**Kick-off: tracked bomb disposal robot**

Regional disposal teams need a remotely driven tracked robot that inspects, opens and carries off suspect objects while its operator stays under cover. They want 40 a year. Parts and labour should stay under €28,000 each, with €20,000 for all tooling. Our trade is general machining and sheet-metal work, and we have one TIG welder.

**Getting there**
- Mass up to 80 kg. Four people lift it by its sides.
- Width up to 600 mm. The chassis is up to 1.1 m long without the tether reel.
- 0.6 m/s on the flat, 30° ramps and 120 mm kerbs.
- Rain and a low-pressure wash afterwards. It must not hold a static charge.

**Work**
- Lift 5 kg at full reach on level ground.
- Reach the floor 0.5 m ahead of the tracks, and a shelf 1.4 m up.
- Grip objects up to 180 mm wide.
- Turn caps and valves through any number of turns at 10 N m.
- Pull a door sideways with 50 N at full reach.
- Hold arm and load if power fails.

**Supply and control**
- 24 V, three hours at a mean draw of 160 W. Batteries are changed at the vehicle with hand tools.
- Control by radio or tether. The teams' tether and charger both end in a six-pole M12 plug. Their reel hangs at the back from two points, 212 mm apart between inner faces.
- The operator sees ahead, behind and at the work. A stop button on the robot cuts all drives but leaves the pictures on.

Teams will service these robots for years, so wearing and bought parts must be replaceable without cutting or welding.

# The design

**Narrow hull, long stance**

Width comes first. Each track needs a motor, and a 400 W geared motor with brake is 202 mm long. Two of them end to end inside the hull would make it over 400 mm wide before any track is added. So I put each gearbox in a tubular housing that reaches out into its sprocket. The motors then lie tail to tail with 2 mm between them, in a hull 274 mm wide. Tracks 76 mm wide stand at 404 mm centres, and the rails bring the width to 535 mm.

The sprocket runs on two 70 mm bore bearings on that housing, so the housing carries the track's pull, not the motor shaft. At 75 rpm and an 86 mm pitch radius the robot does 0.68 m/s. On a 30° ramp with 5 kg aboard, 83.5 × 9.81 × 0.5 = 410 N, or 18 N m per sprocket. Pivoting on the full track length at a friction of 0.7 asks about 20 N m. The motors give 40.

A kerb wants the front of the track high, while a stretched arm wants it on the ground. A fixed raised nose is cheaper, but it leaves too little balance. With the arm stretched forward and the tipping edge at the third wheels, I estimate 13 kg m overturning against 15 holding. With the front wheels down it is 10 against 29. So the last two wheels on each side share a lever that swings 24°. Raised, the front axle stands at 144 mm, above the kerb's edge. A 2,500 N self-locking actuator works on at least 79 mm, which gives 197 N m before friction; I count on 120. Holding up the front with the arm stretched takes 70 to 95, depending on how the rear shares the weight. The first two wheels share a passive rocker.

Steel inserts in the track would complicate its mould. Instead, an aramid carcass is cured into natural rubber, and twelve teeth on each half of the sprocket push on corded rungs between slots. At the 60 N m peak that is 700 N over the twelve teeth in mesh, each bearing on 8 × 3 mm: 2.4 MPa. Horns have 1 mm of side play and teeth 1.5 mm, so the horns take the side load. The sprocket rims are cast nylon, turned and milled, and come off with screws when worn.

**The arm**

The links are 552 mm to the elbow, 415 mm to the wrist and 300 mm to the closed fingertips. Taking 5 kg of upper arm at 0.25 m, 7 kg of forearm at 0.76, 5.4 kg of wrist and gripper at 1.05 and the load at 1.23, the shoulder sees about 180 N m.

A rotary reducer of that size is expensive, and the shoulder needs only 70° of swing. A second actuator from the same family as the lever's does it. Its arm about the shoulder is shortest, 133 mm, at the lowest position: 2,500 × 0.133 = 333 N m before friction; I count on 235. The upper arm is a 4 mm aluminium channel, open below, so the actuator folds into it. As a beam it sees under 20 MPa where the actuator pushes; the web's own bending under the clevis has yet to be worked out.

The elbow must bend 160°, which rules out a linear actuator. A worm drive like the turret's needs a 155 mm wheel for 80 N m, too bulky out here. I use a 60 W motor, 3:1 spur gears and a 160:1 strain wave set. The elbow needs about 75 N m, above the set's 67 N m rating but inside its 108 N m limit for the average. The wrist needs under 20, yet gets the same set. It is oversized, but the two mirrored cases then share every gear, shaft and bearing. The forearm lies beside the upper arm so that it folds past it, and the wrist brings the hand back to the middle.

Six M5 class 12.9 bolts clamp each output flange. At 10 N m each holds about 10 kN; with friction of 0.15 at a 25 mm radius they carry some 225 N m, against a 160 N m elbow peak. The wrist bolts pass beside a bearing seat, so they get only 6 N m, which carries 135 N m against the wrist's 80.

The turret turns on one crossed roller bearing, 55 × 120 mm, which takes the tipping moment in 15 mm of height and leaves a way for cables. Pulling 50 N at 1.16 m takes 58 N m; 4 N m × 74 × 28% gives 83. The worm also holds without power.

**Hand and eyes**

The roll motor's 11 N m through 38 and 54 teeth gives about 15 N m, and a slip ring lets the hand turn endlessly. One worm between two bronze sectors closes both fingers, which parallelogram links keep parallel from shut to 200 mm. Each sector gives 28 N m on an 82 mm link, or 340 N. With friction of 0.3 on two faces that holds 204 N, against 49 N of load.

A mast carries a panning and tilting zoom camera at 668 mm. Fixed cameras look ahead from the turret, back from the cover, and along the gripper.

**Making forty**

Castings would need patterns and still need machining, so the tooling money goes into the track and wheel-tyre moulds and the worm-wheel hobs. The hull is laser-cut, folded and welded 5052, with 8 mm sides that take threads directly. Housings, gear cases, forearm and gripper links are milled or turned from 6061 and 7075. Axles and joint shafts are steel, the turret and roll spindles 7075, and the action camera's bracket is printed nylon. The worm wheels are throated for line contact, so they need hobs of the worms' own sizes, fed radially.

For lifting, a stainless tube runs along each side on arms that pass under the top run of the track. If one 4 × 22 mm arm took a whole side's 390 N at 75 mm, it would see 91 MPa.

**Power, wiring and assembly**

Two 12.8 V, 24 Ah blocks store 614 Wh; the mission uses 480. A 40 A breaker feeds a contactor whose coil runs through the stop button, while cameras and radio have their own supply. Motor boards sit in the hull, the forearm and the wrist on a CAN bus, so one jacketed cable takes power, data and video from the turret into the arm. A plug before the elbow frees the forearm.

The hull is welded and painted, then takes drives, wheels, rails and tracks. The front axles slide back to lay the tracks on. Electrics follow, then the manipulator, built on its own deck plate, then the belly hatch. The rear cover goes on last, with mast and radio. For batteries, its eight screws come out, it lifts 52 mm, two plugs part and it leaves to the left.

**Check against the brief**

The model doesn't have the self-tightening wrenches that this list calls for before release.

- Mass: 78.5 kg by sum of parts, only 1.5 kg under the limit and without the wrenches; not shown until they are sized and all is weighed.
- Four-person lift: rail arms met at 91 MPa, against a yield of about 205; welds and the rails' front overhang to be tested.
- Width 535 mm of 600 and rigid length about 955 mm of 1,100: met.
- Speed 0.68 m/s against 0.6: met. Ramp: torque met; grip and balance to be tested. Kerb: approach height met; climb to be tested.
- 5 kg at full reach: drive torques met; reducer life to be tested. Forward, the front wheels must be down. Over the side I estimate 11 kg m against 15, so level ground only, and to be tested. Those 4 kg m mean that the weight of all 83.5 kg falls only 48 mm inside the tipping edge, which a slope soon uses up. So the track controller has a built-in tilt sensor. From it and the joint angles the main board is to work out this distance, for an empty hand and for 5 kg in it, and to stop arm, lever and tracks at 30 mm; only the way back stays free. That also bars the loaded arm from stretching forward with the front raised, where 2 kg m leave 24 mm. This software isn't in the model yet; the limit is to be tested.
- Reach: 0.57 m ahead on the floor with the jaws shut, met; wide open it is about 0.50 m, with no margin. The open fingertips get 1.55 m up with the hand upright, so on a 1.4 m shelf the hand slopes upward and reaches only the front; to be tested. A level hand needs the wrist above the shelf, but it stops at 1.30 m. Longer links, which would help on the floor too, have to be worked out with the balance, or the teams asked whether the front is enough.
- Grip 200 mm against 180 and endless roll at 15 N m against 10: met. At a friction of 0.3, though, round caps under about 100 mm slip in the jaws before 10 N m, so for them the need is missed; the grip of pads and teeth on them is to be tested. Before release, those caps need self-tightening wrenches that the jaws can hold; sizes and mass have to be worked out, with only 1.5 kg to spare.
- 50 N sideways: turret torque met; side play in the arm to be tested.
- Holding without power: brakes, worms and self-locking screws; to be tested under vibration.
- 24 V and three hours: met with new, warm batteries, with a fifth left; at what age and cold that fifth is gone must be worked out. Battery change: hand tools suffice, but the mast comes off with the cover. Charging at 2 A takes about twelve hours.
- Radio, M12 plug and 212 mm reel spacing: met; reel load to be tested.
- Views, and pictures after a stop: met. The stop button opens the contactor that feeds every drive: met.
- Rain and washing: gaskets, seals and glands, to be tested. Static: a conductive strap trails on the ground; its resistance is to be tested.
- Service: most wearing and bought parts unscrew, unclip or press out, and bonded wheel tyres change with their hubs. The small cameras, motor pinions, wave generators and some sensor parts are glued; their removal is to be tested. Sprocket hub and disc, track levers and cross bar, and turret base and shoulder cheeks are reamed together and must stay as sets.
- Cost and tooling: not costed; both sums, against €28,000 and €20,000, are due before release. The linear actuators, shared joint internals and lack of castings serve them.

Three weak spots remain. The worm teeth run at an estimated 280 MPa, or 390 if one gripper tooth takes everything, and need running in and a bronze grade chosen to bear it. The small pan and tilt motors may not reach their stated 1 N m, though a balanced head needs far less; both torques are to be measured. Only the controller keeps the arm off the mast; a hard stop or a second, independent check must be added.

design.py (build123d, millimetres) builds the pieces and their assembly, and ends with product, the parts list, where each made piece names the folder of its shop programs. Its other words: bodies: what moves as one, the first standing still; joins: how the copies of a body hold; joints: a tree, each at 0 in the pose drawn; stops: copies that meet at the end of a range; loops: pins that close a linkage; couples: gears, screws, belts and cables; rolls: how it runs on the floor; order: each copy with the way it comes from, and how far; show: about six seconds of the product at work; along: threaded on before the wire is fixed; yearly: how many are made in a year; spec: the ratings, loads, sizes and flows of such a product; drives: what moves each axis; tools: tool points with their payload; harnesses: wires and cables with their ends, holds and runs, cut to length; tolerances: datums, sizes and fits that matter, by piece. Part 1 of 6:

FILE: design.py
"""Tracked bomb disposal robot: lever tracks, turret arm with gripper, camera mast."""
import functools
import math
from contextlib import contextmanager

from build123d import *


# Hull; x runs forward from the rear axle
HULL_Y, SIDE_T, BELLY_T = 137, 8, 3
HULL_IN = HULL_Y - SIDE_T
FLOOR_Z, RIM_Z, DECK_Z = 51, 178, 184
GASKET_T, GASKET_GAP = 1.5, 1  # closed-cell foam, squeezed by a third onto spacer washers
LID_Z = DECK_Z + GASKET_GAP
DECK_TOP, COVER_TOP, COVER_T, ROOF_T = LID_Z + 8, 247, 3, 6
SIDE_OUTLINE = [(-52, RIM_Z), (-52, 153, 6), (-87, 114, 8), (-87, 46, 40), (491, 46, 8), (577, 99, 8), (577, 141, 8), (523, RIM_Z)]
BELLY_LINE = [(-48.5, RIM_Z), (-48.5, 151), (-83.5, 112), (-83.5, FLOOR_Z - BELLY_T / 2, 35), (490, FLOOR_Z - BELLY_T / 2), (573.5, 101), (573.5, 139), (519, 176.7)]
COVER_BACK, COVER_FRONT, COVER_CORNER = -41, 242, 17
COVER_LINE = [(x, side * (HULL_Y - y)) for side in (-1, 1) for x, y in [(COVER_BACK + 1, COVER_CORNER), (COVER_BACK + COVER_CORNER, 1), (COVER_FRONT, 1)][::side]]
COVER_WAY = [20, (3.5, 0, 0), (0, 0, 32), (0, 320, 0)]  # it lifts over the batteries and leaves to the left, between the hooks and the turret
ISOLATOR_PORT, ISOLATOR_Z = 36, 214
COVER_PLUGS_AT, COVER_PLUGS = (196, -109), {"a": (9, 216), "b": (7, 187)}  # pins in a row, height
COVER_SCREWS = [(x, y) for x in (-53, 254) for y in (-126, -42, 42, 126)]
DECK_SCREWS = [(x, y) for x in (272, 350, 430, 508) for y in (-126, 126)] + [(270, -55), (508, 20)]
REAR_HATCH, FRONT_HATCH = (-36, -121, 240, 121, 12), (278, -114, 498, 114, 12)
BELLY_HATCH, HATCH_PLATE = (286, -110, 456, 110, 12), (268, -128, 474, 128, 6)
HATCH_SCREWS = [(x, y) for x in (277, 465) for y in (-119, -40, 40, 119)] + [(371, -119), (371, 119)]
REAR_SHELF_Z, FRONT_SHELF_Z, SHELF_T = 144, 146, 4
BATTERY, BATTERY_X = (77, 181, 167), (116.5, 193.5)
BATTERY_Z = FLOOR_Z + 3
BATTERY_TOP = BATTERY_Z + BATTERY[2]
TRAY_LINE = [(-117, 78.5), (-96, 78.5), (-96, FLOOR_Z + 1.5), (96, FLOOR_Z + 1.5), (96, 78.5), (117, 78.5)]
STRAP_LINE = [(-117, 81), (-94, 81), (-94, BATTERY_TOP + 3), (94, BATTERY_TOP + 3), (94, 81), (117, 81)]
STRAP_SCREWS = [(155, -109), (155, 109)]
HOOK_Y, HOOK_SCREWS, TOW_EYE = 106, [(-75, 216), (-75, 184)], (-77, 160)
EARTH_LINE, EARTH_Y, EARTH_SCREW_Z = [(-51.5, 176), (-51.5, 158), (-128, 140, 80), (-197, 1.5, 25), (-225, 1.5)], -65, 169
CONTROLLER_AT, CONTACTOR_AT, BREAKER_AT = (15, -72), (15, 50), (15, 98)
CONTROLLER_SCREWS, SWITCHGEAR_SCREWS = [(-42, -36), (42, 36)], [(-36, 0), (36, 0)]
MAIN_BOARD, MAIN_BOARD_AT = (150, 90), (371, -60)
AXIS_BOARD, AXIS_BOARDS_AT = (84, 38), [(311, 62), (371, 62), (431, 62)]
MAIN_HOLES = [(x, y) for x in (-70, 0, 70) for y in (-40, 40)]
AXIS_HOLES = [(x, y) for x in (-38, 38) for y in (-15, 15)]
BOARD_T, SPACER_H, MOUNT_H = 1.6, 6, 4
BULKHEAD_X, BULKHEAD_TOP, LACING_Y, LACING_H = 234, 140, 2, 40

# Running gear
TRACK_Y, TRACK_W, BELT_T, CLEAT_H, CLEATS, HORN_H, HORN_W = 202, 76, 6, 8, 42, 18, 16
SPROCKET_R, SPROCKET_TEETH, WHEEL_R, WHEEL_FACE, GROOVE_W = 83, 12, 57, 36, 18
AXLE_Z, WHEEL_Z = SPROCKET_R + BELT_T + CLEAT_H, WHEEL_R + BELT_T + CLEAT_H
ROCKER_AT, ROCKER_ARM, ROCKER_SWING = (240, 105), 68, 5
LEVER_AT, THIRD_WHEEL, FRONT_WHEEL, TENSIONING = (540, 100), (501, WHEEL_Z), (709, 144), [-30, 10]  # about this pivot the track keeps its length within 5
CARRIER_Y, CARRIER_T, LEVER_SCREW_ANGLE = 151, 10, 116
BAR_AT, BAR = (735, 120), (44, 20)
BAR_DOWELS = [(BAR_AT[0] + dx, BAR_AT[1]) for dx in (-14, 14)]
TENSION_POST, TENSION_BLOCK = (748, 160), (26, 16)
LEVER_RAM_Y, LEVER_RAM_X = -35, 492
HUB_D, DRUM_D, CAP_PCD, DISC_PCD, DRIVE_PCD, GEARBOX_PCD = 46, 116, 32, 106, 90, 54
RAIL_Y, RAIL_Z, RAIL_D, RAIL_X, RAIL_RISE, RAIL_TIP, RAIL_BEND = 257, 172, 20, (-8, 515), 6, 180, 100
RAIL_ARMS, RAIL_FEET, RAIL_FOOT_T, RAIL_SCREWS = (98, 400, 418), (78, 398), 6, [(44, 112), (44, 130), (13, 130)]

TURRET_X, SHOULDER_AT, UPPER_ARM, FOREARM = 372, (-88, 335), 552, 415
TURRET_ANGLE, UPPER_ANGLE, FORE_ANGLE, HAND_ANGLE, LINK_ANGLE = -18, 59, -69, 6, 21
WORM_Y, WORM_Z, WORM_MODULE, WHEEL_TEETH, WORM_HELIX, WORM_WHEEL_W, WORM_BACKLASH = 88, 220, 2, 74, 4.15, 14, 0.25
DRUM_R, DRUM_BORE, DRUM_FLAT, DRUM_TOP, TURRET_LID_T, BASE_Z = 89, 158, 69, 240, 4, 250
DRUM_LIP, DRUM_LIP_T = 73, 3  # lies in a rebate of the worm tube, so that the lid has one flat land all round
DRUM_WINDOW = 84  # the worm meets its wheel through it; the wall ends in lands of 2.1
SLEW_INNER_PCD, SLEW_OUTER_PCD, SLEW_SEAT = 65, 105, 120.06  # bolted crossed roller bearing 55 x 120 x 15
CHEEK_Y, CHEEK_T, CHEEK_SCREWS, CHEEK_DOWELS = 38, 12, (-102, -64, -26), (-83, -45)
RAM_FOOT, RAM_PIN, CLEVIS_H, RAM_DEAD = (74, 279), 451, 27, 120
CLEVIS_GAP, CLEVIS_WEB, CLEVIS_SCREWS = 20.4, (10, 6), [(x, y) for x in (-13, 13) for y in (-15, 15)]
ARM_Y, ARM_Z, ARM_T = 36, 29, 4
ARM_LINE = [(ARM_T / 2 - ARM_Y, -45), (ARM_T / 2 - ARM_Y, ARM_Z - ARM_T / 2), (ARM_Y - ARM_T / 2, ARM_Z - ARM_T / 2), (ARM_Y - ARM_T / 2, -45)]
DUCT_LINE, DUCT_SCREWS = [(-31, 19.5), (-31, 2), (31, 2), (31, 19.5)], [(65, 13), (210, 13), (351, 13)]
PEGS, PEG_PLATE_T, JUNCTION_X, JUNCTION_SCREWS = [(385, 12), (436, -2)], 3, 422, [(406, -14), (406, 14)]

# Elbow and wrist gear cases; their z runs outward along the joint's axis
CASE_Y, CASE_SPLIT, CASE_W, CASE_END, CASE_BEVEL = 49, 26, 86, 94, 3
CASE_OUTLINE = [(-45, -45, 18), (45, -46, 60), (CASE_END, -44), (CASE_END, 43), (55, 50, 60), (-45, 49, 12)]
CASE_SCREWS, CASE_BACK_SCREWS, CASE_DOWELS = [(-30, 39), (29, 42), (66, 37), (66, 12)], [(-34, -34), (34, -36)], [(-38, 30), (84, 12)]
GREASE_PORTS, BREATHER_AT, CASE_EYE = [(29, -16), (-29, -16)], (44, 21), (42, -52)
FLANGE_SCREWS = [(y, u) for y in (-36, 36) for u in (37, 69)]
TRAIN_ANGLE, PINION_TEETH, IDLER_TEETH, INPUT_TEETH, WAVE_RATIO = -18, 18, 28, 54, 160  # module 1
IDLER_R = (INPUT_TEETH + IDLER_TEETH) / 2
MOTOR_R = IDLER_R + (IDLER_TEETH + PINION_TEETH) / 2
SENSOR_Y, SENSOR_TEETH, PEAR_H = 18, 36, 19
SENSOR_SCREWS = [(x, SENSOR_Y + y) for x in (-15.5, 15.5) for y in (-15.5, 15.5)]
FORE_Y, FORE_Z, FORE_COVER_T = (76, 128), 28, 4
FORE_SCREWS = [(x, z) for x in (CASE_END + 6, FOREARM / 2, FOREARM - CASE_END - 6) for z in (-24.5, 24.5)]
FORE_GROMMETS = [(CASE_END + 22, 8), (FOREARM - CASE_END - 22, 8)]

# Hand; x runs from the wrist axis to the fingertips
ROLL_MOTOR_Z, ROLL_TEETH, ROLL_PINION_TEETH = 46, 54, 38
WRIST_BACK, WRIST_FRONT, WRIST_FLOOR = -45, 33, -32
WRIST_OUTLINE = [(-ARM_Y, WRIST_FLOOR, 3), (ARM_Y, WRIST_FLOOR, 3), (ARM_Y, 30, 3), (25, 34, 9), (25, 71, 6), (-25, 71, 6), (-25, 34, 9), (-ARM_Y, 30, 3)]
WRIST_FRONT_SCREWS = [(-30, -26), (30, -26), (-20, 65), (20, 65)]
WRIST_BACK_SCREWS = [(y, z) for y in (-29.5, 29.5) for z in (-24, 20)]
BOARD_BOX_SCREWS, WRIST_BOARD_X = [(x, y) for x in (-26, 17) for y in (-24.5, 24.5)], -51
WRIST_LID_SCREWS = [(-39, 61), (-13, 61)]
INNER_PIVOT, OUTER_PIVOT, LINK, LINK_W, PLATE_Y, PLATE_T = (110, 46), (93, 75), 82, 18, 13.5, 5
GRIP_MODULE, SECTOR_TEETH, GRIP_HELIX, GRIP_BACKLASH, SECTOR_W, SECTOR_DOWEL = 1.5, 50, 5.15, 0.35, 10, 24
PALM_SCREWS, NOSE_SCREWS, GRIP_CAMERA_SCREWS = [(63, -20), (63, 20)], [(x, z) for x in (147, 155) for z in (-8, 8)], [(100, -9), (100, 9)]
JAW_SCREWS = [(36, 0), (72, 0)]

# Mast and what else stands on the cover
MAST_AT, MAST_D, MAST_Z, PAN_Z, TILT_Z, HEAD_ARM_Y, HEAD_D = (45, -108), 52, (292, 550), 598, 668, 30, 80
HEAD_LID_SCREWS = [(-22, -32), (22, -32), (-22, 19), (22, 19)]
HEAD_ARM_SCREWS, HEAD_COVER_SCREWS = [(-13, 606), (13, 606)], [(-23, 600), (23, 600), (-33, TILT_Z + 10), (33, TILT_Z + 10)]
HEAD_MOTOR_SCREWS = [(-19, 0), (19, 0)]
PANEL_BOX, PANEL_SCREWS = (12, 12, 128, 96), [(x, y) for x in (50, 122) for y in (17, 91)]
RADIO_AT, RADIO_SCREWS = (208, 51), [(0, -30), (0, 30)]  # stands back from the turret's swing
BRACKET_Y, BRACKET_SCREWS = -100, [(105, 0), (135, 0)]
BRACKET_PIVOTS = (152, 290), (122, 370), (136, 397)

CLEARANCE = {2.5: 2.9, 3: 3.4, 4: 4.5, 5: 5.5, 6: 6.6, 8: 9}
PITCH = {2.5: 0.45, 3: 0.5, 4: 0.7, 5: 0.8, 6: 1, 8: 1.25, 10: 1.5, 12: 1.75}
TOP, SIDE, END = Plane.XY, Plane.XZ, Plane.YZ  # heights on SIDE count toward -y

SHEET, ALU, ALU_HARD = "aluminium 5052-H32", "aluminium 6061-T6", "aluminium 7075-T6"
STAINLESS, FREE_STAINLESS, STEEL, ALLOY, BRONZE = "stainless steel 304", "stainless steel 303", "steel C45", "alloy steel 42CrMo4", "phosphor bronze"
CASE_STEEL = "case-hardening steel 16MnCr5"
GREEN, BRIGHT_GREEN, GREY, DARK_GREY, AMBER = "#1c4436 paint", "#0f5f4b paint", "#a3a2a6 paint", "#77777d paint", "#6e4a26 plastic"

PIECES, MAKERS, HOLES, PROFILES = {}, {}, {}, {}
drilled, revolved = [], []


# ---------------------------------------------------------------- sketches and features

def polar(r, angle, at=(0, 0)):
    return at[0] + r * math.cos(math.radians(angle)), at[1] + r * math.sin(math.radians(angle))


def circle_of(pcd, count, start=0, at=(0, 0)):
    return [polar(pcd / 2, start + 360 * k / count, at) for k in range(count)]


def moved(points, at):
    return [(x + at[0], y + at[1]) for x, y in points]


def heading(a, b):
    return math.degrees(math.atan2(b[1] - a[1], b[0] - a[0]))


def outline(corners):
    """A face through corners (x, y) or (x, y, radius)."""
    with BuildSketch() as sketch:
        Polygon(*[c[:2] for c in corners], align=None)
        for x, y, radius in (c for c in corners if len(c) > 2 and c[2]):
            fillet(sketch.vertices().sort_by_distance((x, y, 0))[0], radius)
    return sketch.face()


def rect(x0, y0, x1, y1, radius=0):
    return outline([(x0, y0, radius), (x1, y0, radius), (x1, y1, radius), (x0, y1, radius)])


def blended(sketch, radius, *near):
    """Its face, with the corners nearest to those points rounded."""
    face = sketch.faces()[0]
    return face.fillet_2d(radius, [face.vertices().sort_by_distance((*at, 0))[0] for at in near])


def disc(d, at=(0, 0)):
    return Pos(*at) * Face(Wire.make_circle(d / 2))


def band(*circles):
    """The taut line round circles (x, y, radius), which are listed anticlockwise."""
    pairs = list(zip(circles, circles[1:] + circles[:1]))
    normals = [heading(a, b) - math.degrees(math.acos((a[2] - b[2]) / math.dist(a[:2], b[:2]))) for a, b in pairs]
    edges = []
    for (a, b), n, following in zip(pairs, normals, normals[1:] + normals[:1]):
        edges.append(Edge.make_line(polar(a[2], n, a), polar(b[2], n, b)))
        edges.append(Edge.make_three_point_arc(*(polar(b[2], n + (following - n) % 360 * k / 2, b) for k in range(3))))
    return edges


def wrap(*circles):
    return Face(Wire(band(*circles)))


def strip(line, t, radius):
    """The section of sheet bent along its middle line; a third number at a corner is its own inside radius."""
    ways = [heading(a, b) for a, b in zip(line, line[1:])]
    left, right = [], []
    for point, before, after in zip(line, ways[:1] + ways, ways + ways[-1:]):
        turn = (after - before + 180) % 360 - 180
        inside = point[2] if len(point) > 2 else radius
        for side, corners in ((1, left), (-1, right)):
            at = polar(side * t / 2 / math.cos(math.radians(turn / 2)), before + turn / 2 + 90, point)
            corners.append((*at, inside + t * (side * turn < 0) if abs(turn) > 0.01 else 0))
    return outline(right + left[::-1])


def flank(module, teeth, backlash, shift=0):
    """Five points (radius, angle from the tooth's middle) up an involute of 20 degrees; shift moves the profile outward, in mm."""
    pitch_r = module * teeth / 2
    base, root, tip = pitch_r * math.cos(math.radians(20)), pitch_r + shift - 1.25 * module, pitch_r + shift + module
    involute = lambda r: math.tan(math.acos(min(base / r, 1))) - math.acos(min(base / r, 1))
    thickness = math.pi * module / 2 + 2 * shift * math.tan(math.radians(20)) - backlash
    return [(r, math.degrees(thickness / (2 * pitch_r) + involute(pitch_r) - involute(r))) for r in (root + (tip - root) * k / 4 for k in range(5))]


def gear(module, teeth, backlash=0.1):
    """Involute teeth, the first on +x."""
    points, edges = flank(module, teeth, backlash), []
    for k in range(teeth):
        rising, falling, following = ([polar(r, 360 * n / teeth + side * half) for r, half in points] for n, side in ((k, -1), (k, 1), (k + 1, -1)))
        edges += [Edge.make_spline([Vector(p) for p in rising]), Edge.make_line(rising[-1], falling[-1]), Edge.make_spline([Vector(p) for p in falling[::-1]]), Edge.make_line(falling[0], following[0])]
    return Face(Wire(edges))


def pad(face, z0, z1, on=TOP, mode=Mode.ADD):
    extrude(on.offset(z0) * face, amount=z1 - z0, dir=on.z_dir, mode=mode)


def pocket(face, z0, z1, on=TOP):
    pad(face, z0, z1, on, Mode.SUBTRACT)


def half_section(profile):
    """Corners (diameter, z) or (diameter, z, chamfer) as a face beside the z axis."""
    points, corners = [Vector(p[0] / 2, 0, p[1]) for p in profile], []
    for k, (point, given) in enumerate(zip(points, profile)):
        neighbours = points[k - 1], points[(k + 1) % len(points)]
        corners += [point + (n - point).normalized() * given[2] for n in neighbours] if len(given) > 2 else [point]
    return Face(Wire.make_polygon(corners))


def turned(*profile, on=TOP):
    revolve(on * half_section(profile), Axis(on.origin, on.z_dir))
    revolved.append(profile)


def sink_at(mouths, profile, **entry):
    """Cuts a hole of that profile (diameter, depth) along z of each place, and enters it in the piece's hole table."""
    tool = Solid.revolve(half_section([(0, 0), *profile]), 360, Axis.Z)
    add([at * tool for at in mouths], mode=Mode.SUBTRACT)
    drilled.extend(dict(entry, at=tuple(at.position), along=tuple(at.z_axis.direction)) for at in mouths)


def sink(points, profile, mouth, end, on, **entry):
    along = on.z_dir * math.copysign(1, end - mouth)
    sink_at([Plane(on.from_local_coords((*p, mouth)), z_dir=along).location for p in points], profile, **entry, depth=abs(end - mouth))


def holes(points, d, mouth, end, on=TOP, ream=False, blind=False, cone=0.18):
    depth = abs(end - mouth)
    tip = [(d - 0.08, depth + 1)] * ream + [(0, depth + ream + cone * d)] if blind else [(0, depth)]
    sink(points, [(d, 0), (d, depth), *tip], mouth, end, on, d=d, ream=ream, blind=blind)


def tapped(points, m, mouth, end, on=TOP, blind=True, pitch=None):
    depth, pitch = abs(end - mouth), pitch or PITCH[m]
    core, run_out = m - pitch, depth + 2 * pitch
    tip = [(core, depth), (core, run_out), (0, run_out + 0.18 * core)] if blind else [(0, depth)]
    sink(points, [(m, 0), (m, depth), *tip], mouth, end, on, d=core, tap=m, pitch=pitch, blind=blind)


def clear(points, m, mouth, end, on=TOP):
    holes(points, CLEARANCE[m], mouth, end, on)


def countersunk(points, m, mouth, end, on=TOP):
    depth, d, head = abs(end - mouth), CLEARANCE[m], 2.24 * m  # ISO 10642
    sink(points, [(head, 0), (d, (head - d) / 2), (d, depth), (0, depth)], mouth, end, on, d=d, countersink=head)


def counterbored(points, m, mouth, seat, end, on=TOP):
    depth, d, head, deep = abs(end - mouth), CLEARANCE[m], {3: 6.5, 4: 8, 5: 9.5}[m], abs(seat - mouth)  # ISO 4762
    sink(points, [(head, 0), (head, deep), (d, deep), (d, depth), (0, depth)], mouth, end, on, d=d, counterbore=(head, deep))


def worm_lead(module, helix):
    return math.pi * module / math.cos(math.radians(helix))


def worm_groove(module, helix, pitch_r, length):
    """Cuts a right-hand, single-start groove that lies on +x at z = 0."""
    lead, slope = worm_lead(module, helix), math.tan(math.radians(20))
    corners = [(pitch_r + h, 0, side * (lead / 4 + h * slope)) for h, side in ((-1.25 * module, -1), (1.3 * module, -1), (1.3 * module, 1), (-1.25 * module, 1))]
    turn = Solid.sweep(Face(Wire.make_polygon(corners)), Wire([Edge.make_helix(lead, lead, pitch_r)]), is_frenet=True)
    turns = math.ceil(length / 2 / lead + 0.5)
    for k in range(-turns, turns):
        add(Pos(0, 0, k * lead) * turn, mode=Mode.SUBTRACT, clean=False)


def wheel_radius(module, teeth, helix):
    return teeth * worm_lead(module, helix) / math.tau


def wheel_outside(module, teeth, helix):
    return round(2 * wheel_radius(module, teeth, helix) + 3.5 * module, 1)


def throat(module, teeth, helix, centres):
    """The hollow that is turned in a worm wheel's rim: its centre's distance from the axis, and its radius."""
    pitch_r = wheel_radius(module, teeth, helix)
    radius = round(1.25 * (centres - pitch_r), 1)
    return round(pitch_r + module - 0.05 + radius, 1), radius


def worm_teeth(module, teeth, helix, width, centres, backlash):
    """Cuts the throat and the gaps of a right-hand wheel about z = 0, with a tooth on +x. They wrap round the worm, which so bears along a line."""
    pitch_r, sections = wheel_radius(module, teeth, helix), []
    worm_r = centres - pitch_r
    for z in (k * (width + 0.4) / 6 for k in range(-3, 4)):
        twist = math.degrees(z * math.tan(math.radians(helix)) / pitch_r)
        points = flank(2 * pitch_r / teeth, teeth, backlash, worm_r - math.sqrt(worm_r ** 2 - z ** 2))
        near, far = ([Vector(*polar(r, twist + start + side * half), z) for r, half in points] for start, side in ((0, 1), (360 / teeth, -1)))
        sections.append(Wire([Edge.make_spline(near), Edge.make_line(near[-1], far[-1]), Edge.make_spline(far[::-1]), Edge.make_line(far[0], near[0])]))
    gap = Solid.make_loft(sections)
    Torus(*throat(module, teeth, helix, centres), mode=Mode.SUBTRACT)
    add([Rot(0, 0, 360 * k / teeth) * gap for k in range(teeth)], mode=Mode.SUBTRACT, clean=False)


def piece(name, **entry):
    """Enters a function's piece in the parts list; its holes, threads and turned profile are tabled as it is built."""
    def enter(function):
        @functools.cache
        @functools.wraps(function)
        def build():
            drilled.clear()
            revolved.clear()
            shape = function()
            shape.label, HOLES[name], PROFILES[name] = name, list(drilled), next(iter(revolved), None)
            for hole in (h for h in drilled if "tap" in h):
                end = Vector(hole["at"]) + Vector(hole["along"]) * hole["depth"]
                entry["threads"] = [*entry.get("threads", []), {"male": False, "d": hole["tap"], "pitch": hole["pitch"], "from": hole["at"], "to": tuple(end)}]
            return shape
        PIECES[name], MAKERS[name] = entry, build
        return build
    return enter


def made(name, material, finish, **more):
    return piece(name, folder=name.lower().replace(" ", "_"), material=material, finish=finish, **more)


def bought(name, sold_as, material, finish, grams, **more):
    return piece(name, bought=sold_as, material=material, finish=finish, grams=grams, **more)


def stud(m, z0, z1, pitch=None):
    return [{"male": True, "d": m, "pitch": pitch or PITCH[m], "from": [0, 0, z0], "to": [0, 0, z1]}]


# ---------------------------------------------------------------- standard parts

def hexagon(across_flats):
    return outline(circle_of(across_flats / math.cos(math.radians(30)), 6))


def make_screw(standard, m, length):
    key = {3: 2, 4: 2.5, 5: 3, 6: 4, 8: 5}[m]
    with BuildPart() as screw:
        shank = [(0, -length), (m, -length, 0.1 * m)]
        if standard == "ISO4762":
            top, head = m, 1.5 * m + 1
            turned(*shank, (m, 0), (head, 0), (head, top, 0.1 * m), (0, top))
        elif standard == "ISO7380":
            top, head = 0.55 * m, min(1.9 * m, 10.5)
            turned(*shank, (m, 0), (head, 0), (head, 0.08 * m), (0.8 * head, 0.36 * m), (0.5 * head, top), (0, top))
        elif standard == "ISO10642":
            top = 0
            turned(*shank, (m, -0.62 * m), (2.24 * m, 0), (0, 0))
        else:
            top, key = 0, m / 2
            dog = [(0, -length), (0.7 * m, -length), (0.7 * m, m / 2 - length), (m, m / 2 - length)]
            turned(*(dog if standard == "ISO4028" else shank), (m, 0), (0, 0))
        pocket(hexagon(key), top - 0.4 * m, top)
    return screw.part


def make_nut(m):
    flats, body, height = {5: (8, 4.7, 6.2), 6: (10, 5.2, 7), 10: (16, 8.4, 11.4), 12: (18, 10.8, 14.4)}[m]
    with BuildPart() as nut:
        pad(hexagon(flats), 0, body)
        pad(disc(0.9 * flats), body, height)
        pocket(disc(m), 0, height)
    return nut.part


def make_ring(*profile):
    with BuildPart() as ring:
        turned(*profile)
    return ring.part


def make_o_ring(bore, cord):
    with BuildPart() as ring:
        Torus((bore + cord) / 2, cord / 2)
    return ring.part


def make_circlip(bore, outside, t, lug=0):
    with BuildPart() as clip:
        turned(*sleeve(bore, outside, t))
        if lug:
            pad((disc(bore + 2 * lug) - disc(bore)) & rect(0, -0.08 * bore - lug, outside, 0.08 * bore + lug), 0, t)
        pocket(rect(0, -0.12 * bore, outside, 0.12 * bore), 0, t)
    return clip.part


def make_gland(m, bore):
    with BuildPart() as body:
        turned((bore, -6), (m, -6), (m, 6), (m + 4, 6), (m + 4, 22, 2.5), (bore, 22))
        pad(hexagon(m + 3), 0, 3.5)
        pocket(disc(bore), 0, 3.5)
    return body.part


def sleeve(bore, outside, length):
    return (bore, 0), (outside, 0), (outside, length), (bore, length)


def stock(name, function, *sizes, **entry):
    """The name of a standard part, which is entered in the parts list when it is first asked for."""
    if name not in PIECES:
        piece(name, **entry)(lambda: function(*sizes))
    return name


def screw(kind, m, length):
    standard = {"Cap": "ISO4762", "Button": "ISO7380", "Countersunk": "ISO10642", "Set": "ISO4026"}[kind]
    return stock(f"{kind} screw M{m}x{length}", make_screw, standard, m, length, bought=f"{standard} M{m}x{length}", material=STAINLESS, finish="stainless steel")


def torque_screw(m, length):
    """For flanges that carry a joint's torque by friction."""
    return stock(f"High-tensile screw M{m}x{length}", make_screw, "ISO4762", m, length, bought=f"ISO4762 M{m}x{length} 12.9 zinc flake", material=ALLOY, finish="zinc steel")


def dog_screw(m, length):
    return stock(f"Dog screw M{m}x{length}", make_screw, "ISO4028", m, length, bought=f"dog point set screw ISO 4028 M{m} x {length}", material=STAINLESS, finish="stainless steel", threads=stud(m, 0, m / 2 - length))


def washer(m):
    return stock(f"Washer M{m}", make_ring, *sleeve(m + 0.3, 2 * m, m / 5), bought=f"ISO7089 M{m}", material=STAINLESS, finish="stainless steel")


CLINCH = {4: (5.4, 7.9), 5: (6.4, 8.7)}  # hole, body


def clinch_nut(m):
    hole, body = CLINCH[m]
    return stock(f"Clinch nut M{m}", make_ring, (m, -0.9), (hole, -0.9), (hole, 0), (body, 0), (body, 2), (m, 2), bought=f"CLINCH M{m}")


def nut(m):
    return stock(f"Lock nut M{m}", make_nut, m, bought=f"ISO7040 M{m}", material=STAINLESS, finish="stainless steel")


def dowel(d, length):
    return stock(f"Dowel {d}x{length}", make_ring, (0, 0), (d, 0, 0.4), (d, length, 0.4), (0, length), bought=f"ISO2338 {d}x{length}")


BEARINGS = {"6202": (15, 35, 11, 45), "6004": (20, 42, 12, 69), "6704": (20, 27, 4, 6), "6808": (40, 52, 7, 33), "6814": (70, 90, 10, 135), "6906": (30, 47, 9, 50), "32005": (25, 47, 15, 115)}
CIRCLIPS = {8: (7.6, 11, 0.8), 10: (9.6, 14, 1), 15: (14.3, 20, 1), 20: (19, 23, 1.2), 30: (29.1, 33, 0.6), 40: (37.5, 45.5, 1.75), 70: (67, 78, 2.5)}  # groove (DIN 471; 30 is a light series), the ring's outside and thickness
CIRCLIP_LUGS = {8: 3.2, 10: 3.3, 15: 3.6}


def race(d, rise, width, play=0):
    near, far = 0.35 * width - play, 0.65 * width + play
    return (d, 0), (d, near), (d + rise, near), (d + rise, far), (d, far), (d, width)


def bearing_rings(code):
    bore, outside, width, grams = BEARINGS[code]
    kind, standard, names = "greased single-row tapered bearing" if code == "32005" else "sealed ball bearing", code in ("6202", "6004"), []
    sold_as = f"BEARING {code}" if standard else f"{kind}, type {code}, bore {bore}, outside {outside}, width {width}"
    for ring, seat, part, play, share in (("inner", bore, 0.32, 0, 0.35), ("outer", outside, 0.36, 0.03, 0.65)):
        corners = race(bore + part * (outside - bore), 0.25 * (outside - bore), width, play)
        names.append(stock(f"Bearing {code} {ring} ring", make_ring, (seat, 0), *corners[::5 if standard else 1], (seat, width),
                           bought=sold_as, material="bearing steel", finish="ground steel", grams=round(grams * share, 1)))
    return names


def circlip(d):
    groove, outside, t = CIRCLIPS[d]
    return stock(f"Circlip {d}", make_circlip, groove, outside, t, CIRCLIP_LUGS[d], bought=f"shaft circlip DIN 471 {d} x {t}", material="spring steel", finish="blackened steel", flexible=True)


def spiral_ring(d):
    """Wound into its groove by hand; it has no lugs that could touch a thin bearing's outer ring or the bore round it."""
    groove, outside, t = CIRCLIPS[d]
    return stock(f"Spiral ring {d}", make_circlip, groove, outside, t, bought=f"spiral circlip without lugs, shaft {d}, groove {groove}, {t} thick", material="spring steel", finish="blackened steel", flexible=True)


def k5(d):
    """A shaft's size under an inner ring that is pressed on; each bearing has one tight ring at most."""
    return d + 0.01


def g6(d):
    """A shaft's size under an inner ring that slides on."""
    return d - 0.02


def n7(d):
    """A bore's size round an outer ring that is pressed in and turns under its load."""
    return d - 0.02


def k6(d):
    """A bore's size round a thin outer ring that is lightly pressed in."""
    return d - 0.01


def h7(d):
    """A bore's size round an outer ring that slides in."""
    return d + 0.02


def flats(across, d, z0, z1):
    """Cuts two flats that face along y from a round of that diameter."""
    for side in (-1, 1):
        pocket(rect(-d, side * across / 2, d, side * d), z0, z1)


def clip_groove(d, z, way=1):
    """Profile corners of a DIN 471 groove whose loaded flank lies at z."""
    groove, _, t = CIRCLIPS[round(d)]
    z0, z1 = sorted((z, z + way * (t + 0.1)))
    return (d, z0), (groove, z0), (groove, z1), (d, z1)


def bush(bore):
    seat, flange, length = {10: (12, 18, 9), 16: (18, 24, 17), 20: (23, 30, 11.5)}[bore]  # ISO 3547, sold oversize for an H7 seat
    wall, inside, outside = (seat - bore) / 2, bore + 0.06, seat + 0.05
    return stock(f"Flanged bush {bore}", make_ring, (inside, wall - length), (outside, wall - length, 0.3), (outside, 0), (flange, 0), (flange, wall), (inside, wall),
                 bought=f"flanged composite bush {bore} x {seat} x {length}, flange {flange}", material="mild steel strip with sintered bronze and PTFE lining", finish="tin-plated steel")


def seal(bore, outside, width):
    return stock(f"Shaft seal {bore}", make_ring, (bore - 0.3, 0), (outside + 0.2, 0), (outside + 0.2, width), (bore + 3, width), (bore - 0.3, 1),
                 bought=f"shaft seal {bore} x {outside} x {width} NBR", material="rubber NBR", finish="black rubber")


def o_ring(bore, cord):
    return stock(f"O-ring {bore}x{cord}", make_o_ring, bore, cord, bought=f"O-ring {bore} x {cord} NBR", material="rubber NBR", finish="black rubber")


def gland(m, bore):
    return stock(f"Cable gland M{m}x{bore}", make_gland, m, bore, bought=f"cable gland M{m} x 1.5 for {bore} mm", material="PA6", finish="black plastic", threads=stud(m, 0, -6, 1.5))


def bung(hole, bore=2.8):
    return stock(f"Cable bung {hole}x{bore:.0f}", make_ring, (bore, -4), (hole + 0.4, -4, 0.5), (hole + 0.4, 0), (hole + 2, 0), (hole + 2, 1), (bore, 1),
                 bought=f"ribbed rubber cable grommet for a {hole} mm hole, bore {bore}", material="rubber EPDM", finish="black rubber")


def blanking_plug():
    return stock("Blanking plug", make_ring, (0, -5), (6.3, -5, 0.5), (6.3, 0), (8, 0), (8, 1, 0.4), (0, 1), bought="ribbed rubber blanking plug for a 6 mm hole", material="rubber EPDM", finish="grey rubber")


def grommet(bore, hole, wall):
    return stock(f"Grommet {bore}x{hole}", make_ring, (bore, -wall - 1), (hole + 2, -wall - 1), (hole + 2, -wall), (hole, -wall), (hole, 0), (hole + 3, 0), (hole + 3, 1.5, 0.5), (bore, 1.5),
                 bought=f"rubber grommet, bore {bore}, hole {hole}, wall {wall}", material="rubber EPDM", finish="black rubber")


# ---------------------------------------------------------------- hull

@made("Side plate", SHEET, GREEN)
def make_side_plate():
    with BuildPart() as plate:
        pad(outline(SIDE_OUTLINE), 0, SIDE_T)
        pocket(disc(70.3, (0, AXLE_Z)), 0, SIDE_T)
        tapped(circle_of(DRIVE_PCD, 6, at=(0, AXLE_Z)), 5, SIDE_T, 0, blind=False)
        tapped([p for x in RAIL_FEET for p in moved(RAIL_SCREWS, (x, 0))], 6, SIDE_T, 0, blind=False)
        tapped(ROCKER_STOPS, 10, SIDE_T, 0, blind=False)
        holes([ROCKER_AT], 14, SIDE_T, 0, ream=True)
        holes([LEVER_AT], 23, SIDE_T, 0, ream=True)
    return plate.part


@made("Belly", SHEET, GREEN)
def make_belly():
    with BuildPart() as belly:
        pad(strip(BELLY_LINE, BELLY_T, 4), -HULL_IN, HULL_IN, SIDE)
        pocket(rect(*BELLY_HATCH), FLOOR_Z - BELLY_T, FLOOR_Z)  # the boards are changed through it
        holes(HATCH_SCREWS, CLINCH[4][0], FLOOR_Z, FLOOR_Z - BELLY_T)
        holes([(EARTH_Y, EARTH_SCREW_Z)], CLINCH[5][0], -50, -47, END)
    return belly.part


def gasket(outside, opening, screws):
    with BuildPart() as foam:
        pad(rect(*outside), 0, GASKET_T)
        pocket(rect(*opening), 0, GASKET_T)
        holes(screws, 10.2, GASKET_T, 0)
    return foam.part


@made("Hatch gasket", "foam", "black rubber")
def make_hatch_gasket():
    return gasket(HATCH_PLATE, BELLY_HATCH, HATCH_SCREWS)


@made("Belly hatch", SHEET, GREEN)
def make_belly_hatch():
    with BuildPart() as hatch:
        pad(rect(*HATCH_PLATE), 0, BELLY_T)
        countersunk(HATCH_SCREWS, 4, BELLY_T, 0)
    return hatch.part


@made("Deck frame", SHEET, GREEN)
def make_deck_frame():
    with BuildPart() as frame:
        pad(rect(-60, -HULL_Y, 523, HULL_Y, 3), RIM_Z, DECK_Z)
        for hatch in (REAR_HATCH, FRONT_HATCH):
            pocket(rect(*hatch), RIM_Z, DECK_Z)
        tapped(COVER_SCREWS + DECK_SCREWS, 5, DECK_Z, RIM_Z, blind=False)
    return frame.part


REAR_SHELF_LINE = [(-40, REAR_SHELF_Z - SHELF_T / 2), (74, REAR_SHELF_Z - SHELF_T / 2), (74, FLOOR_Z)]
HULL_BOARD_HOLES = moved(MAIN_HOLES, MAIN_BOARD_AT) + [(x + v, y + u) for x, y in AXIS_BOARDS_AT for u, v in AXIS_HOLES]


@made("Power shelf", SHEET, GREEN)
def make_power_shelf():
    with BuildPart() as shelf:
        pad(strip(REAR_SHELF_LINE, SHELF_T, 5), -HULL_IN, HULL_IN, SIDE)
        pocket(rect(-26, -25, 40, 25, 8), REAR_SHELF_Z - SHELF_T, REAR_SHELF_Z)
        screws = moved(CONTROLLER_SCREWS, CONTROLLER_AT) + moved(SWITCHGEAR_SCREWS, CONTACTOR_AT) + moved(SWITCHGEAR_SCREWS, BREAKER_AT)
        tapped(screws, 4, REAR_SHELF_Z, REAR_SHELF_Z - SHELF_T, blind=False)
    return shelf.part


@made("Board shelf", SHEET, GREEN)
def make_board_shelf():  # ties the side plates together; the boards hang under it
    with BuildPart() as shelf:
        pad(rect(266, -HULL_IN, 456, HULL_IN), -SHELF_T, 0)
        for x0, x1 in ((335, 400), (418, 470)):
            pocket(rect(x0, -13, x1, 17, 8), -SHELF_T, 0)
        tapped(HULL_BOARD_HOLES, 3, 0, -SHELF_T, blind=False)
    return shelf.part


@made("Plug bracket", SHEET, GREEN)
def make_plug_bracket():  # two panel-mount Micro-Fit 3.0 housings snap in, to which the cover's harness is plugged
    y = COVER_PLUGS_AT[1]
    with BuildPart() as bracket:
        pad(outline([(-HULL_IN, 161), (y + 10, 161, 4), (y + 10, 234, 4), (y - 10, 234, 4), (y - 10, RIM_Z - 1, 2), (-HULL_IN, RIM_Z - 1)]), 0, 2)
        for pins, z in COVER_PLUGS.values():
            pocket(rect(y - 3.6, z - 1.5 * pins - 0.6, y + 3.6, z + 1.5 * pins + 0.6), 0, 2)
    return bracket.part


@made("Bulkhead", SHEET, GREEN)
def make_bulkhead():
    with BuildPart() as wall:
        pad(rect(-HULL_IN, FLOOR_Z, HULL_IN, BULKHEAD_TOP), 0, 3)
        for side in (-1, 1):
            pocket(rect(side * 94, 88, side * 140, 122, 4), 0, 3)  # room for the rocker axle's nut
    return wall.part


@made("Lacing bar", SHEET, GREEN)
def make_lacing_bar():  # the harnesses are tied to it
    with BuildPart() as bar:
        pad(rect(266, 0, 412, LACING_H), 0, 3)
        pocket(rect(272, -10, 406, LACING_H - 6, 3), 0, 3)
    return bar.part


@made("Battery tray", SHEET, GREEN)
def make_battery_tray():
    with BuildPart() as tray:
        pad(strip(TRAY_LINE, 3, 4), 90, 220, END)
        holes(STRAP_SCREWS, CLINCH[5][0], 80, 77)
    return tray.part


@made("Battery strap", SHEET, "aluminium")
def make_battery_strap():
    with BuildPart() as strap:
        pad(strip(STRAP_LINE, 2, 2.5), 135, 175, END)
        clear(STRAP_SCREWS, 5, 82, 80)
    return strap.part


COVER_PLATE, DECK_PLATE = (-60, -HULL_Y, 261, HULL_Y, 3), (263, -HULL_Y, 520, HULL_Y, 3)


@made("Cover gasket", "foam", "black rubber")
def make_cover_gasket():
    return gasket(COVER_PLATE, REAR_HATCH, COVER_SCREWS)


@made("Cover flange", SHEET, GREEN)
def make_cover_flange():
    with BuildPart() as flange:
        pad(rect(*COVER_PLATE), 0, COVER_T)
        pocket(rect(*REAR_HATCH), 0, COVER_T)
        clear(COVER_SCREWS, 5, COVER_T, 0)
    return flange.part


@made("Cover wall", SHEET, GREEN)
def make_cover_wall():
    with BuildPart() as wall:
        pad(strip(COVER_LINE, 2, 2.5), LID_Z + COVER_T, COVER_TOP - ROOF_T)
        pocket(disc(ISOLATOR_PORT, (BREAKER_AT[0], ISOLATOR_Z)), -HULL_Y, 2 - HULL_Y, SIDE)  # a finger works the breaker through it
    return wall.part


@made("Cover front", SHEET, GREEN)
def make_cover_front():
    with BuildPart() as wall:
        pad(rect(2 - HULL_Y, LID_Z + COVER_T, HULL_Y - 2, COVER_TOP - ROOF_T), 0, 2)
    return wall.part


MAST_SCREWS = circle_of(30, 4, 45)


@made("Cover top", SHEET, GREEN)
def make_cover_top():
    x, y = COVER_BACK + COVER_CORNER - 0.4, HULL_Y - COVER_CORNER + 0.4
    with BuildPart() as top:
        pad(outline([(COVER_FRONT, -HULL_Y, 1), (COVER_FRONT, HULL_Y, 1), (x, HULL_Y, 4), (COVER_BACK, y, 4), (COVER_BACK, -y, 4), (x, -HULL_Y, 4)]), 0, ROOF_T)
        clear(moved(MAST_SCREWS, MAST_AT), 5, ROOF_T, 0)
        clear(PANEL_SCREWS + moved(RADIO_SCREWS, RADIO_AT), 4, ROOF_T, 0)
        tapped(moved(BRACKET_SCREWS, (0, BRACKET_Y)), 4, ROOF_T, 0, blind=False)
        for way in (disc(16, MAST_AT), disc(20, RADIO_AT), rect(24, 26, 116, 82, 8)):  # cable ways
            pocket(way, 0, ROOF_T)
    return top.part


@made("Deck gasket", "foam", "black rubber")
def make_deck_gasket():
    return gasket(DECK_PLATE, FRONT_HATCH, DECK_SCREWS)


DRUM_SCREWS, LID_SCREWS = circle_of(144, 4, 45), [polar(DRUM_R - 5, a) for a in (-45, 10, 65, 115, 170, 225)]
DECK_GLANDS, DECK_CABLES, READER_SCREWS = [(473, 12), (473, 42)], (3, 4), [(TURRET_X - 10, 38), (TURRET_X + 10, 38)]


@made("Front deck", ALU, GREEN)
def make_front_deck():
    with BuildPart() as deck:
        pad(rect(*DECK_PLATE), LID_Z, DECK_TOP)
        pocket(disc(58, (TURRET_X, 0)), LID_Z, DECK_TOP)
        pocket(disc(92, (TURRET_X, 0)), DECK_TOP - 1, DECK_TOP)  # clears the slewing bearing's inner ring
        pocket(rect(LEVER_RAM_X + 21, LEVER_RAM_Y - 13, 540, LEVER_RAM_Y + 13, 4.5), DECK_TOP - 4, DECK_TOP)  # clears the actuator's rod with the lever down
        clear(DECK_SCREWS, 5, DECK_TOP, LID_Z)
        tapped(circle_of(SLEW_OUTER_PCD, 8, at=(TURRET_X, 0)), 5, DECK_TOP, LID_Z, blind=False)
        tapped(DECK_GLANDS, 12, DECK_TOP, LID_Z, blind=False, pitch=1.5)
        tapped(READER_SCREWS, 3, LID_Z, DECK_TOP - 1, blind=False)
        countersunk(moved(DRUM_SCREWS, (TURRET_X, 0)), 6, LID_Z, DECK_TOP)
        countersunk(moved(CLEVIS_SCREWS, (LEVER_RAM_X, LEVER_RAM_Y)), 5, LID_Z, DECK_TOP)
    return deck.part


@made("Hook lug", SHEET, GREEN)
def make_hook_lug():
    with BuildPart() as lug:
        pad(outline([(-88, 228, 5), (-88, 118), (-80.13, 118), (-50, 151.57), (-50, RIM_Z), (-62, RIM_Z), (-62, 228, 5)]), 0, SIDE_T)
        clear(HOOK_SCREWS, 6, SIDE_T, 0)
        tapped([TOW_EYE], 8, SIDE_T, 0, blind=False)
    return lug.part


@made("Reel hook", ALU, GREEN)
def make_reel_hook():
    with BuildPart() as hook:
        pad(outline([(-68, 298, 1), (-71, 291, 1), (-61, 285, 2), (-76, 261, 1), (-67, 255, 3), (-69, 242, 5), (-79, 241, 3), (-87, 248, 1), (-92, 244, 1), (-88, 238, 1),
                     (-139, 163, 6), (-154, 166, 6), (-155, 176, 4), (-148, 181, 1), (-151, 186, 1), (-163, 178, 9), (-160, 158, 12), (-90, 146, 10), (-62, 146, 3),
                     (-62, 234, 8), (-42, 278, 2), (-45, 283, 1), (-40, 290, 1)]), 0, 5)
        pocket(outline([(-129, 166, 2), (-89, 160, 3), (-89, 225, 2)]), 0, 5)
        clear(HOOK_SCREWS, 6, 5, 0)
        clear([TOW_EYE], 8, 5, 0)
    return hook.part


@made("Tow eye", FREE_STAINLESS, "stainless steel", threads=stud(8, -3, -13))
def make_tow_eye():
    with BuildPart() as eye:
        turned((0, -13), (8, -13, 0.8), (8, -3), (6.2, -3), (6.2, 0), (26, 0, 0.5), (26, 12), (32, 15), (32, 22, 1.5), (21, 22, 1), (21, 6), (0, 6))
    return eye.part


@made("Earthing strap", "rubber", "black rubber")
def make_earthing_strap():  # cut flat from conductive sheet, and drawn as it hangs, with its end trailing on the ground
    with BuildPart() as strap:
        pad(strip(EARTH_LINE, 3, 4), -13, 13, SIDE)
        clear([(0, EARTH_SCREW_Z)], 5, -53, -50, END)
    return strap.part


@made("Strap clip", SHEET, "aluminium")
def make_strap_clip():  # left bare: it leads the charge from its screw into the strap
    with BuildPart() as clip:
        pad(rect(-16, -6, 16, 6, 3), 0, 2)
        clear([(0, 0)], 5, 2, 0)
    return clip.part


# ---------------------------------------------------------------- running gear

def track_circles(offset):
    return (0, AXLE_Z, SPROCKET_R + offset), (*THIRD_WHEEL, WHEEL_R + offset), (*FRONT_WHEEL, WHEEL_R + offset)


def track_stations(phase):
    """A place at each pitch along the middle of the belt, with y pointing inward."""
    edges, places = band(*track_circles(BELT_T / 2)), []
    for k in range(CLEATS):
        run = (k + phase) * sum(e.length for e in edges) / CLEATS
        for edge in edges:
            if 0 <= run < edge.length:
                places.append(Pos(edge @ (run / edge.length)) * Rot(0, 0, heading((0, 0), tuple(edge % (run / edge.length)))))
            run -= edge.length
    return places


TRACK_PITCH = sum(edge.length for edge in band(*track_circles(BELT_T / 2))) / CLEATS
CARCASS_T, CARCASS_W, RUNG_W = 3, TRACK_W - 2, 16
SPROCKET_FACE, TOOTH_Y, TOOTH_W, TOOTH_H = 32, 27, 8, 8
DRIVE_SLOT = TRACK_PITCH - RUNG_W, TOOTH_W + 3, 1.5  # length, width, corners; the teeth have more side play than the horns, which so take the side load
KEY_ANGLES, KEY_W, KEY_FLOOR, KEY_END = range(30, 360, 60), 16, 49, 24
TYRE_PLAY = 0.5  # end play at the drum's collar, so that disc and ring seat on the drum when the nylon swells


def drive_slots():
    """The rooms that the sprocket's teeth enter, two at each pitch; each end stands square to the belt, on the corded rung under a cleat."""
    length, width, corner = DRIVE_SLOT
    half = Solid.extrude(SIDE.offset(-BELT_T - 2) * rect(-length / 3, -width / 2, length / 3, width / 2, corner), (0, -2 * BELT_T - CLEAT_H, 0))
    return [at * Pos(-end * length / 3, 0, side * TOOTH_Y) * half for end in (-1, 1) for at in track_stations(end * length / 2 / TRACK_PITCH % 1) for side in (-1, 1)]


@made("Track carcass", "fabric", "#1c1c1e fabric")
def make_track_carcass():  # three plies of rubberised aramid, lapped and cured in the track
    """It takes the pull, with unbroken cords on both sides of each row of slots. The teeth push on its rungs: 2.4 MPa at the peak, over the six pairs in mesh."""
    with BuildPart() as carcass:
        pad(wrap(*track_circles((BELT_T + CARCASS_T) / 2)), -CARCASS_W / 2, CARCASS_W / 2)
        pocket(wrap(*track_circles((BELT_T - CARCASS_T) / 2)), -CARCASS_W / 2, CARCASS_W / 2)
        add(drive_slots(), mode=Mode.SUBTRACT)
    return carcass.part


def track_belt():
    cleat = outline([(-7, -BELT_T / 2 - CLEAT_H), (7, -BELT_T / 2 - CLEAT_H), (10.5, -1), (-10.5, -1)])
    horn = outline([(-9, 1), (9, 1), (5, BELT_T / 2 + HORN_H), (-5, BELT_T / 2 + HORN_H)])
    with BuildPart() as belt:
        pad(wrap(*track_circles(BELT_T)), -TRACK_W / 2, TRACK_W / 2)
        pocket(wrap(*track_circles(0)), -TRACK_W / 2, TRACK_W / 2)
        pad(Sketch([at * cleat for at in track_stations(0.5)]), -TRACK_W / 2, TRACK_W / 2)
        pad(Sketch([at * horn for at in track_stations(0.5)]), -HORN_W / 2, HORN_W / 2)
        add(drive_slots(), mode=Mode.SUBTRACT)
    return belt.part


@made("Track", "rubber NR", "black rubber")
def make_track():
    belt, carcass = track_belt(), make_track_carcass()
    with BuildPart() as track:
        add(belt)
        add(carcass, mode=Mode.SUBTRACT)
    return track.part

@made("Sprocket tyre", "PA6", AMBER)  # cast nylon
def make_sprocket_tyre():
    """Six keys with radial play drive, clock and centre it, however far the nylon swells: 1.4 MPa on their flanks at 60 N m."""
    root, tip, half = 2 * SPROCKET_R, 2 * (SPROCKET_R + TOOTH_H), KEY_W / 2 - 0.1
    tooth = outline([(SPROCKET_R - 4, -13), (tip / 2 - 1, -12.5, 2), (tip / 2, 0, 60), (tip / 2 - 1, 12.5, 2), (SPROCKET_R - 4, 13)])
    rim = (disc(root) + [Rot(0, 0, 360 * k / SPROCKET_TEETH) * tooth for k in range(SPROCKET_TEETH)]).faces()[0]
    with BuildPart() as tyre:
        turned((DRUM_D + 0.1, GROOVE_W / 2), (root, GROOVE_W / 2, 1.5), (root, SPROCKET_FACE), (DRUM_D + 0.1, SPROCKET_FACE))
        pad(rim.fillet_2d(2.2, [v for v in rim.vertices() if math.hypot(v.X, v.Y) < SPROCKET_R + 0.1]) - disc(DRUM_D + 0.1), TOOTH_Y - TOOTH_W / 2, TOOTH_Y + TOOTH_W / 2)
        pad(Sketch([Rot(0, 0, a) * rect(KEY_FLOOR + 0.5, -half, DRUM_D / 2 + 6, half, 3) for a in KEY_ANGLES]), GROOVE_W / 2, KEY_END)
        pocket(Sketch([Rot(0, 0, a) * disc(6, (DRUM_D / 2 - 1, side * (half + 3))) for a in KEY_ANGLES for side in (-1, 1)]), GROOVE_W / 2, SPROCKET_FACE)  # rounds the keys' roots
    return tyre.part


@made("Sprocket drum", ALU, "aluminium")
def make_sprocket_drum():
    half, seat = GROOVE_W / 2 - TYRE_PLAY, n7(90)
    with BuildPart() as drum:
        turned((seat, -32, 0.5), (DRUM_D, -32, 1), (DRUM_D, -half), (124, -half), (124, half), (DRUM_D, half), (DRUM_D, 32, 1), (91, 32, 0.5), (91, 9), (seat, 8), (seat, -2), (85, -2), (85, -22), (seat, -22))
        for side in (-1, 1):
            pocket(Sketch([Rot(0, 0, a) * rect(KEY_FLOOR, -KEY_W / 2, DRUM_D / 2 + 6, KEY_W / 2, 2.7) for a in KEY_ANGLES]), side * half, side * SPROCKET_FACE)
            tapped(circle_of(DISC_PCD, 6), 5, side * SPROCKET_FACE, side * (SPROCKET_FACE - 10))
    return drum.part


@made("Sprocket ring", SHEET, GREEN)
def make_sprocket_ring():  # holds the inboard tyre on its keys, as the disc holds the outboard one
    with BuildPart() as ring:
        pad(disc(124) - disc(88), 0, 4)
        countersunk(circle_of(DISC_PCD, 6), 5, 4, 0)
    return ring.part


@made("Sprocket spacer", ALU, "aluminium")
def make_sprocket_spacer():  # between the inner rings
    with BuildPart() as spacer:
        turned((70.3, 0, 0.5), (76, 0, 0.3), (76, 20, 0.3), (70.3, 20, 0.5))
    return spacer.part


HUB_SCREWS, HUB_DOWELS, JACK_SCREWS = circle_of(33, 3, 90) + circle_of(52, 3, 90), circle_of(44, 3, 30), circle_of(15, 3, 90)
GEARBOX_Z, DRIVE_SHAFT, DRIVE_KEY, DRIVE_HUB_L, HUB_DOWEL_H = 66, 18, 6, 26, 3.5


@made("Sprocket disc", ALU, GREEN)
def make_sprocket_disc():
    with BuildPart() as cover:
        turned((0, 0), (124, 0), (124, 4, 1), (92, 4), (92, 7, 1.5), (22, 7), (22, 5), (0, 5))
        countersunk(circle_of(DISC_PCD, 6), 5, 4, 0)
        holes(circle_of(DISC_PCD, 6, 30), 8, 4, 0)
        countersunk(HUB_SCREWS, 4, 7, 0)
        tapped(JACK_SCREWS, 3, 5, 0, blind=False)  # these push the hub off the motor's shaft
        holes(HUB_DOWELS, 5, 0, HUB_DOWEL_H + 0.2, ream=True, blind=True)
    return cover.part


def keyway_top(d, key):
    """How far a hub's DIN 6885 keyway reaches from the axis."""
    return d / 2 + {2: 1, 4: 1.8, 6: 2.8}[key]


@made("Drive hub", ALLOY, "zinc steel")
def make_drive_hub():
    end = DRIVE_HUB_L
    with BuildPart() as hub:
        turned((DRIVE_SHAFT, 0, 0.5), (36, 0, 1), (36, 10), (61, 10, 1), (61, end, 1), (DRIVE_SHAFT, end, 0.5))
        pocket(rect(0, -DRIVE_KEY / 2, keyway_top(DRIVE_SHAFT, DRIVE_KEY), DRIVE_KEY / 2), 0, end)
        tapped(HUB_SCREWS, 4, end, end - 10)
        holes(HUB_DOWELS, 5, end, 10, ream=True)  # open behind, so that hub and disc are reamed together
    return hub.part


@made("Drive housing", ALU_HARD, GREEN)
def make_drive_housing():
    with BuildPart() as housing:
        turned((62.5, -4, 0.5), (70, -4, 1), (70, 0), (101, 0), (101, 6, 0.5), (74, 6), (74, 33), (g6(70), 33), *clip_groove(g6(70), 73), (g6(70), 79, 1), (40, 79), (40, GEARBOX_Z), (62.5, GEARBOX_Z))
        pocket(disc(80.4) - disc(74), 0, 1.5)  # the O-ring seals on the side plate's rolled face
        clear(circle_of(DRIVE_PCD, 6), 5, 0, 6)
        countersunk(circle_of(GEARBOX_PCD, 4, 45), 5, 79, GEARBOX_Z)
    return housing.part


def shaft_root(d, play=0):
    """Profile corners of a bought motor's shaft, as far as its own bearing."""
    return (0, -12 - play), (d + 4, -12 - play), (d + 4, play - 8), (d, play - 8)


TRACK_MOTOR = "brushless planetary gear motor 62 mm, 24 V, 400 W, 40 to 1, 75 rpm, 40 N m, Hall sensors, spring brake"


@bought("Track motor", TRACK_MOTOR, "steel and aluminium", "black paint", 3300)
def make_track_motor():
    with BuildPart() as motor:
        turned((0, -202), (60, -202, 2), (60, -72), (62, -72), (62, 0, 1), (39.95, 0), (39.95, 4), (DRIVE_SHAFT + 0.2, 4), *shaft_root(DRIVE_SHAFT + 0.2, 0.03)[::-1])
        tapped(circle_of(GEARBOX_PCD, 4, 45), 5, 0, -10)
    return motor.part


def keyed_shaft(d, length, key, key_length):
    with BuildPart() as shaft:
        turned(*shaft_root(d - 0.02), (d - 0.02, length, 0.5), (0, length))
        pad(rect(0, 0.01 - key / 2, d / 2 + 0.4 * key, key / 2 - 0.01), length - key_length - 1, length - 1)
    return shaft.part


@bought("Track motor shaft", TRACK_MOTOR, "steel", "steel", 60)
def make_track_motor_shaft():
    return keyed_shaft(DRIVE_SHAFT, 30, DRIVE_KEY, 25)


@made("Wheel tyre", "rubber", AMBER)  # cast polyurethane
def make_wheel_tyre():
    with BuildPart() as tyre:
        turned((HUB_D + 0.1, GROOVE_W / 2), (2 * WHEEL_R, GROOVE_W / 2, 2), (2 * WHEEL_R, WHEEL_FACE, 2), (90, WHEEL_FACE), (HUB_D + 0.1, WHEEL_FACE - 3))
        pocket(Sketch([Rot(0, 0, 45 * k) * wrap((30.5, 0, 5.5), (34.5, 0, 9)) for k in range(8)]), GROOVE_W / 2, WHEEL_FACE)
    return tyre.part


@made("Wheel hub", ALU, "aluminium")
def make_wheel_hub():
    half, end, seat = GROOVE_W / 2, WHEEL_FACE, n7(35)
    with BuildPart() as hub:
        turned((seat, -end, 0.5), (HUB_D, -end, 1), (HUB_D, -half), (60, -half), (60, half), (HUB_D, half), (HUB_D, end, 1), (23, end), (23, 24), (30, 24), (30, 22), (seat, 22),
               (seat, -26), (37, -26), (37, -27.6), (seat, -27.6))  # DIN 472 groove
        tapped(circle_of(CAP_PCD, 3, 30), 4, end, end - 8)
    return hub.part


@made("Wheel cap", ALU, GREEN)
def make_wheel_cap():
    with BuildPart() as cap:
        turned((0, -2), (22.9, -2, 0.5), (22.9, 0), (48, 0), (48, 3, 1), (0, 3))
        countersunk(circle_of(CAP_PCD, 3, 30), 4, 3, 0)
    return cap.part


@made("Bearing spacer", ALU, "aluminium")
def make_bearing_spacer():
    with BuildPart() as spacer:
        turned((15.2, 0), (20, 0, 0.3), (20, 26, 0.3), (15.2, 26))
    return spacer.part


def wheel_journal():
    """Profile corners from an axle's collar to its outer end."""
    return (21, 15), (g6(15), 15), *clip_groove(g6(15), 63), (g6(15), 67, 0.8), (0, 67)


@made("Stub axle", ALLOY, "zinc steel", threads=stud(10, -10, -22))
def make_stub_axle():
    with BuildPart() as axle:
        turned((0, -22), (10, -22, 1), (10, -10), (7.8, -10), (7.8, -7), (11.97, -7, 0.5), (11.97, 0), (21, 0), *wheel_journal())
        flats(18, 21, 6, 15)  # a spanner holds it against its nut
    return axle.part


TENSION_GRIP = CARRIER_T + TENSION_BLOCK[1]


@made("Front axle", ALLOY, "zinc steel", threads=stud(12, 2 - TENSION_GRIP, -16 - TENSION_GRIP))
def make_front_axle():  # its flats run in the lever's slot, so it cannot turn
    grip = TENSION_GRIP
    with BuildPart() as axle:
        turned((0, -16 - grip), (12, -16 - grip, 1.2), (12, 2 - grip), (9.4, 2 - grip), (9.4, 5 - grip), (12, 5 - grip), (12, -9), (18, -9, 0.5), (18, 0), (32, 0), (32, 8, 0.5), (21, 8), *wheel_journal())
        flats(13.8, 18, -9, 0)
    return axle.part


@made("Tension block", STEEL, "zinc steel")
def make_tension_block():  # bridges the slot under the axle's nut, slides on the cross bar, and takes the draw bolt
    (length, t), rise = TENSION_BLOCK, TENSION_POST[1] - FRONT_WHEEL[1]
    with BuildPart() as block:
        pad(rect(-length / 2, BAR_AT[1] + BAR[1] / 2 + 0.3 - FRONT_WHEEL[1], length / 2, rise + 8, 2), 0, t)
        holes([(0, 0)], 12.2, t, 0)
        tapped([(rise, t / 2)], 8, length / 2, -length / 2, END, blind=False)
    return block.part


@made("Tension post", STEEL, "zinc steel")
def make_tension_post():
    with BuildPart() as post:
        turned((0, 0.5 - CARRIER_T), (14.05, 0.5 - CARRIER_T, 0.8), (14.05, 0), (24, 0), (24, 16, 0.5), (0, 16))
        flats(18, 24, 0, 16)
        clear([(0, TENSION_BLOCK[1] / 2)], 8, 9, -9, SIDE)
    return post.part


@bought("Draw bolt nut", "thin hexagon nut ISO 4035 M8", STAINLESS, "stainless steel", 3)
def make_draw_bolt_nut():  # locked on the bolt, which it keeps in its post
    with BuildPart() as collar:
        pad(Rot(0, 0, 90) * hexagon(13), 0, 4)
        tapped([(0, 0)], 8, 4, 0, blind=False)
    return collar.part


ROCKER_LOBES, STOP_D = [(0, 0, 25), *((side * ROCKER_ARM, WHEEL_Z - ROCKER_AT[1], 16) for side in (-1, 1))], 20
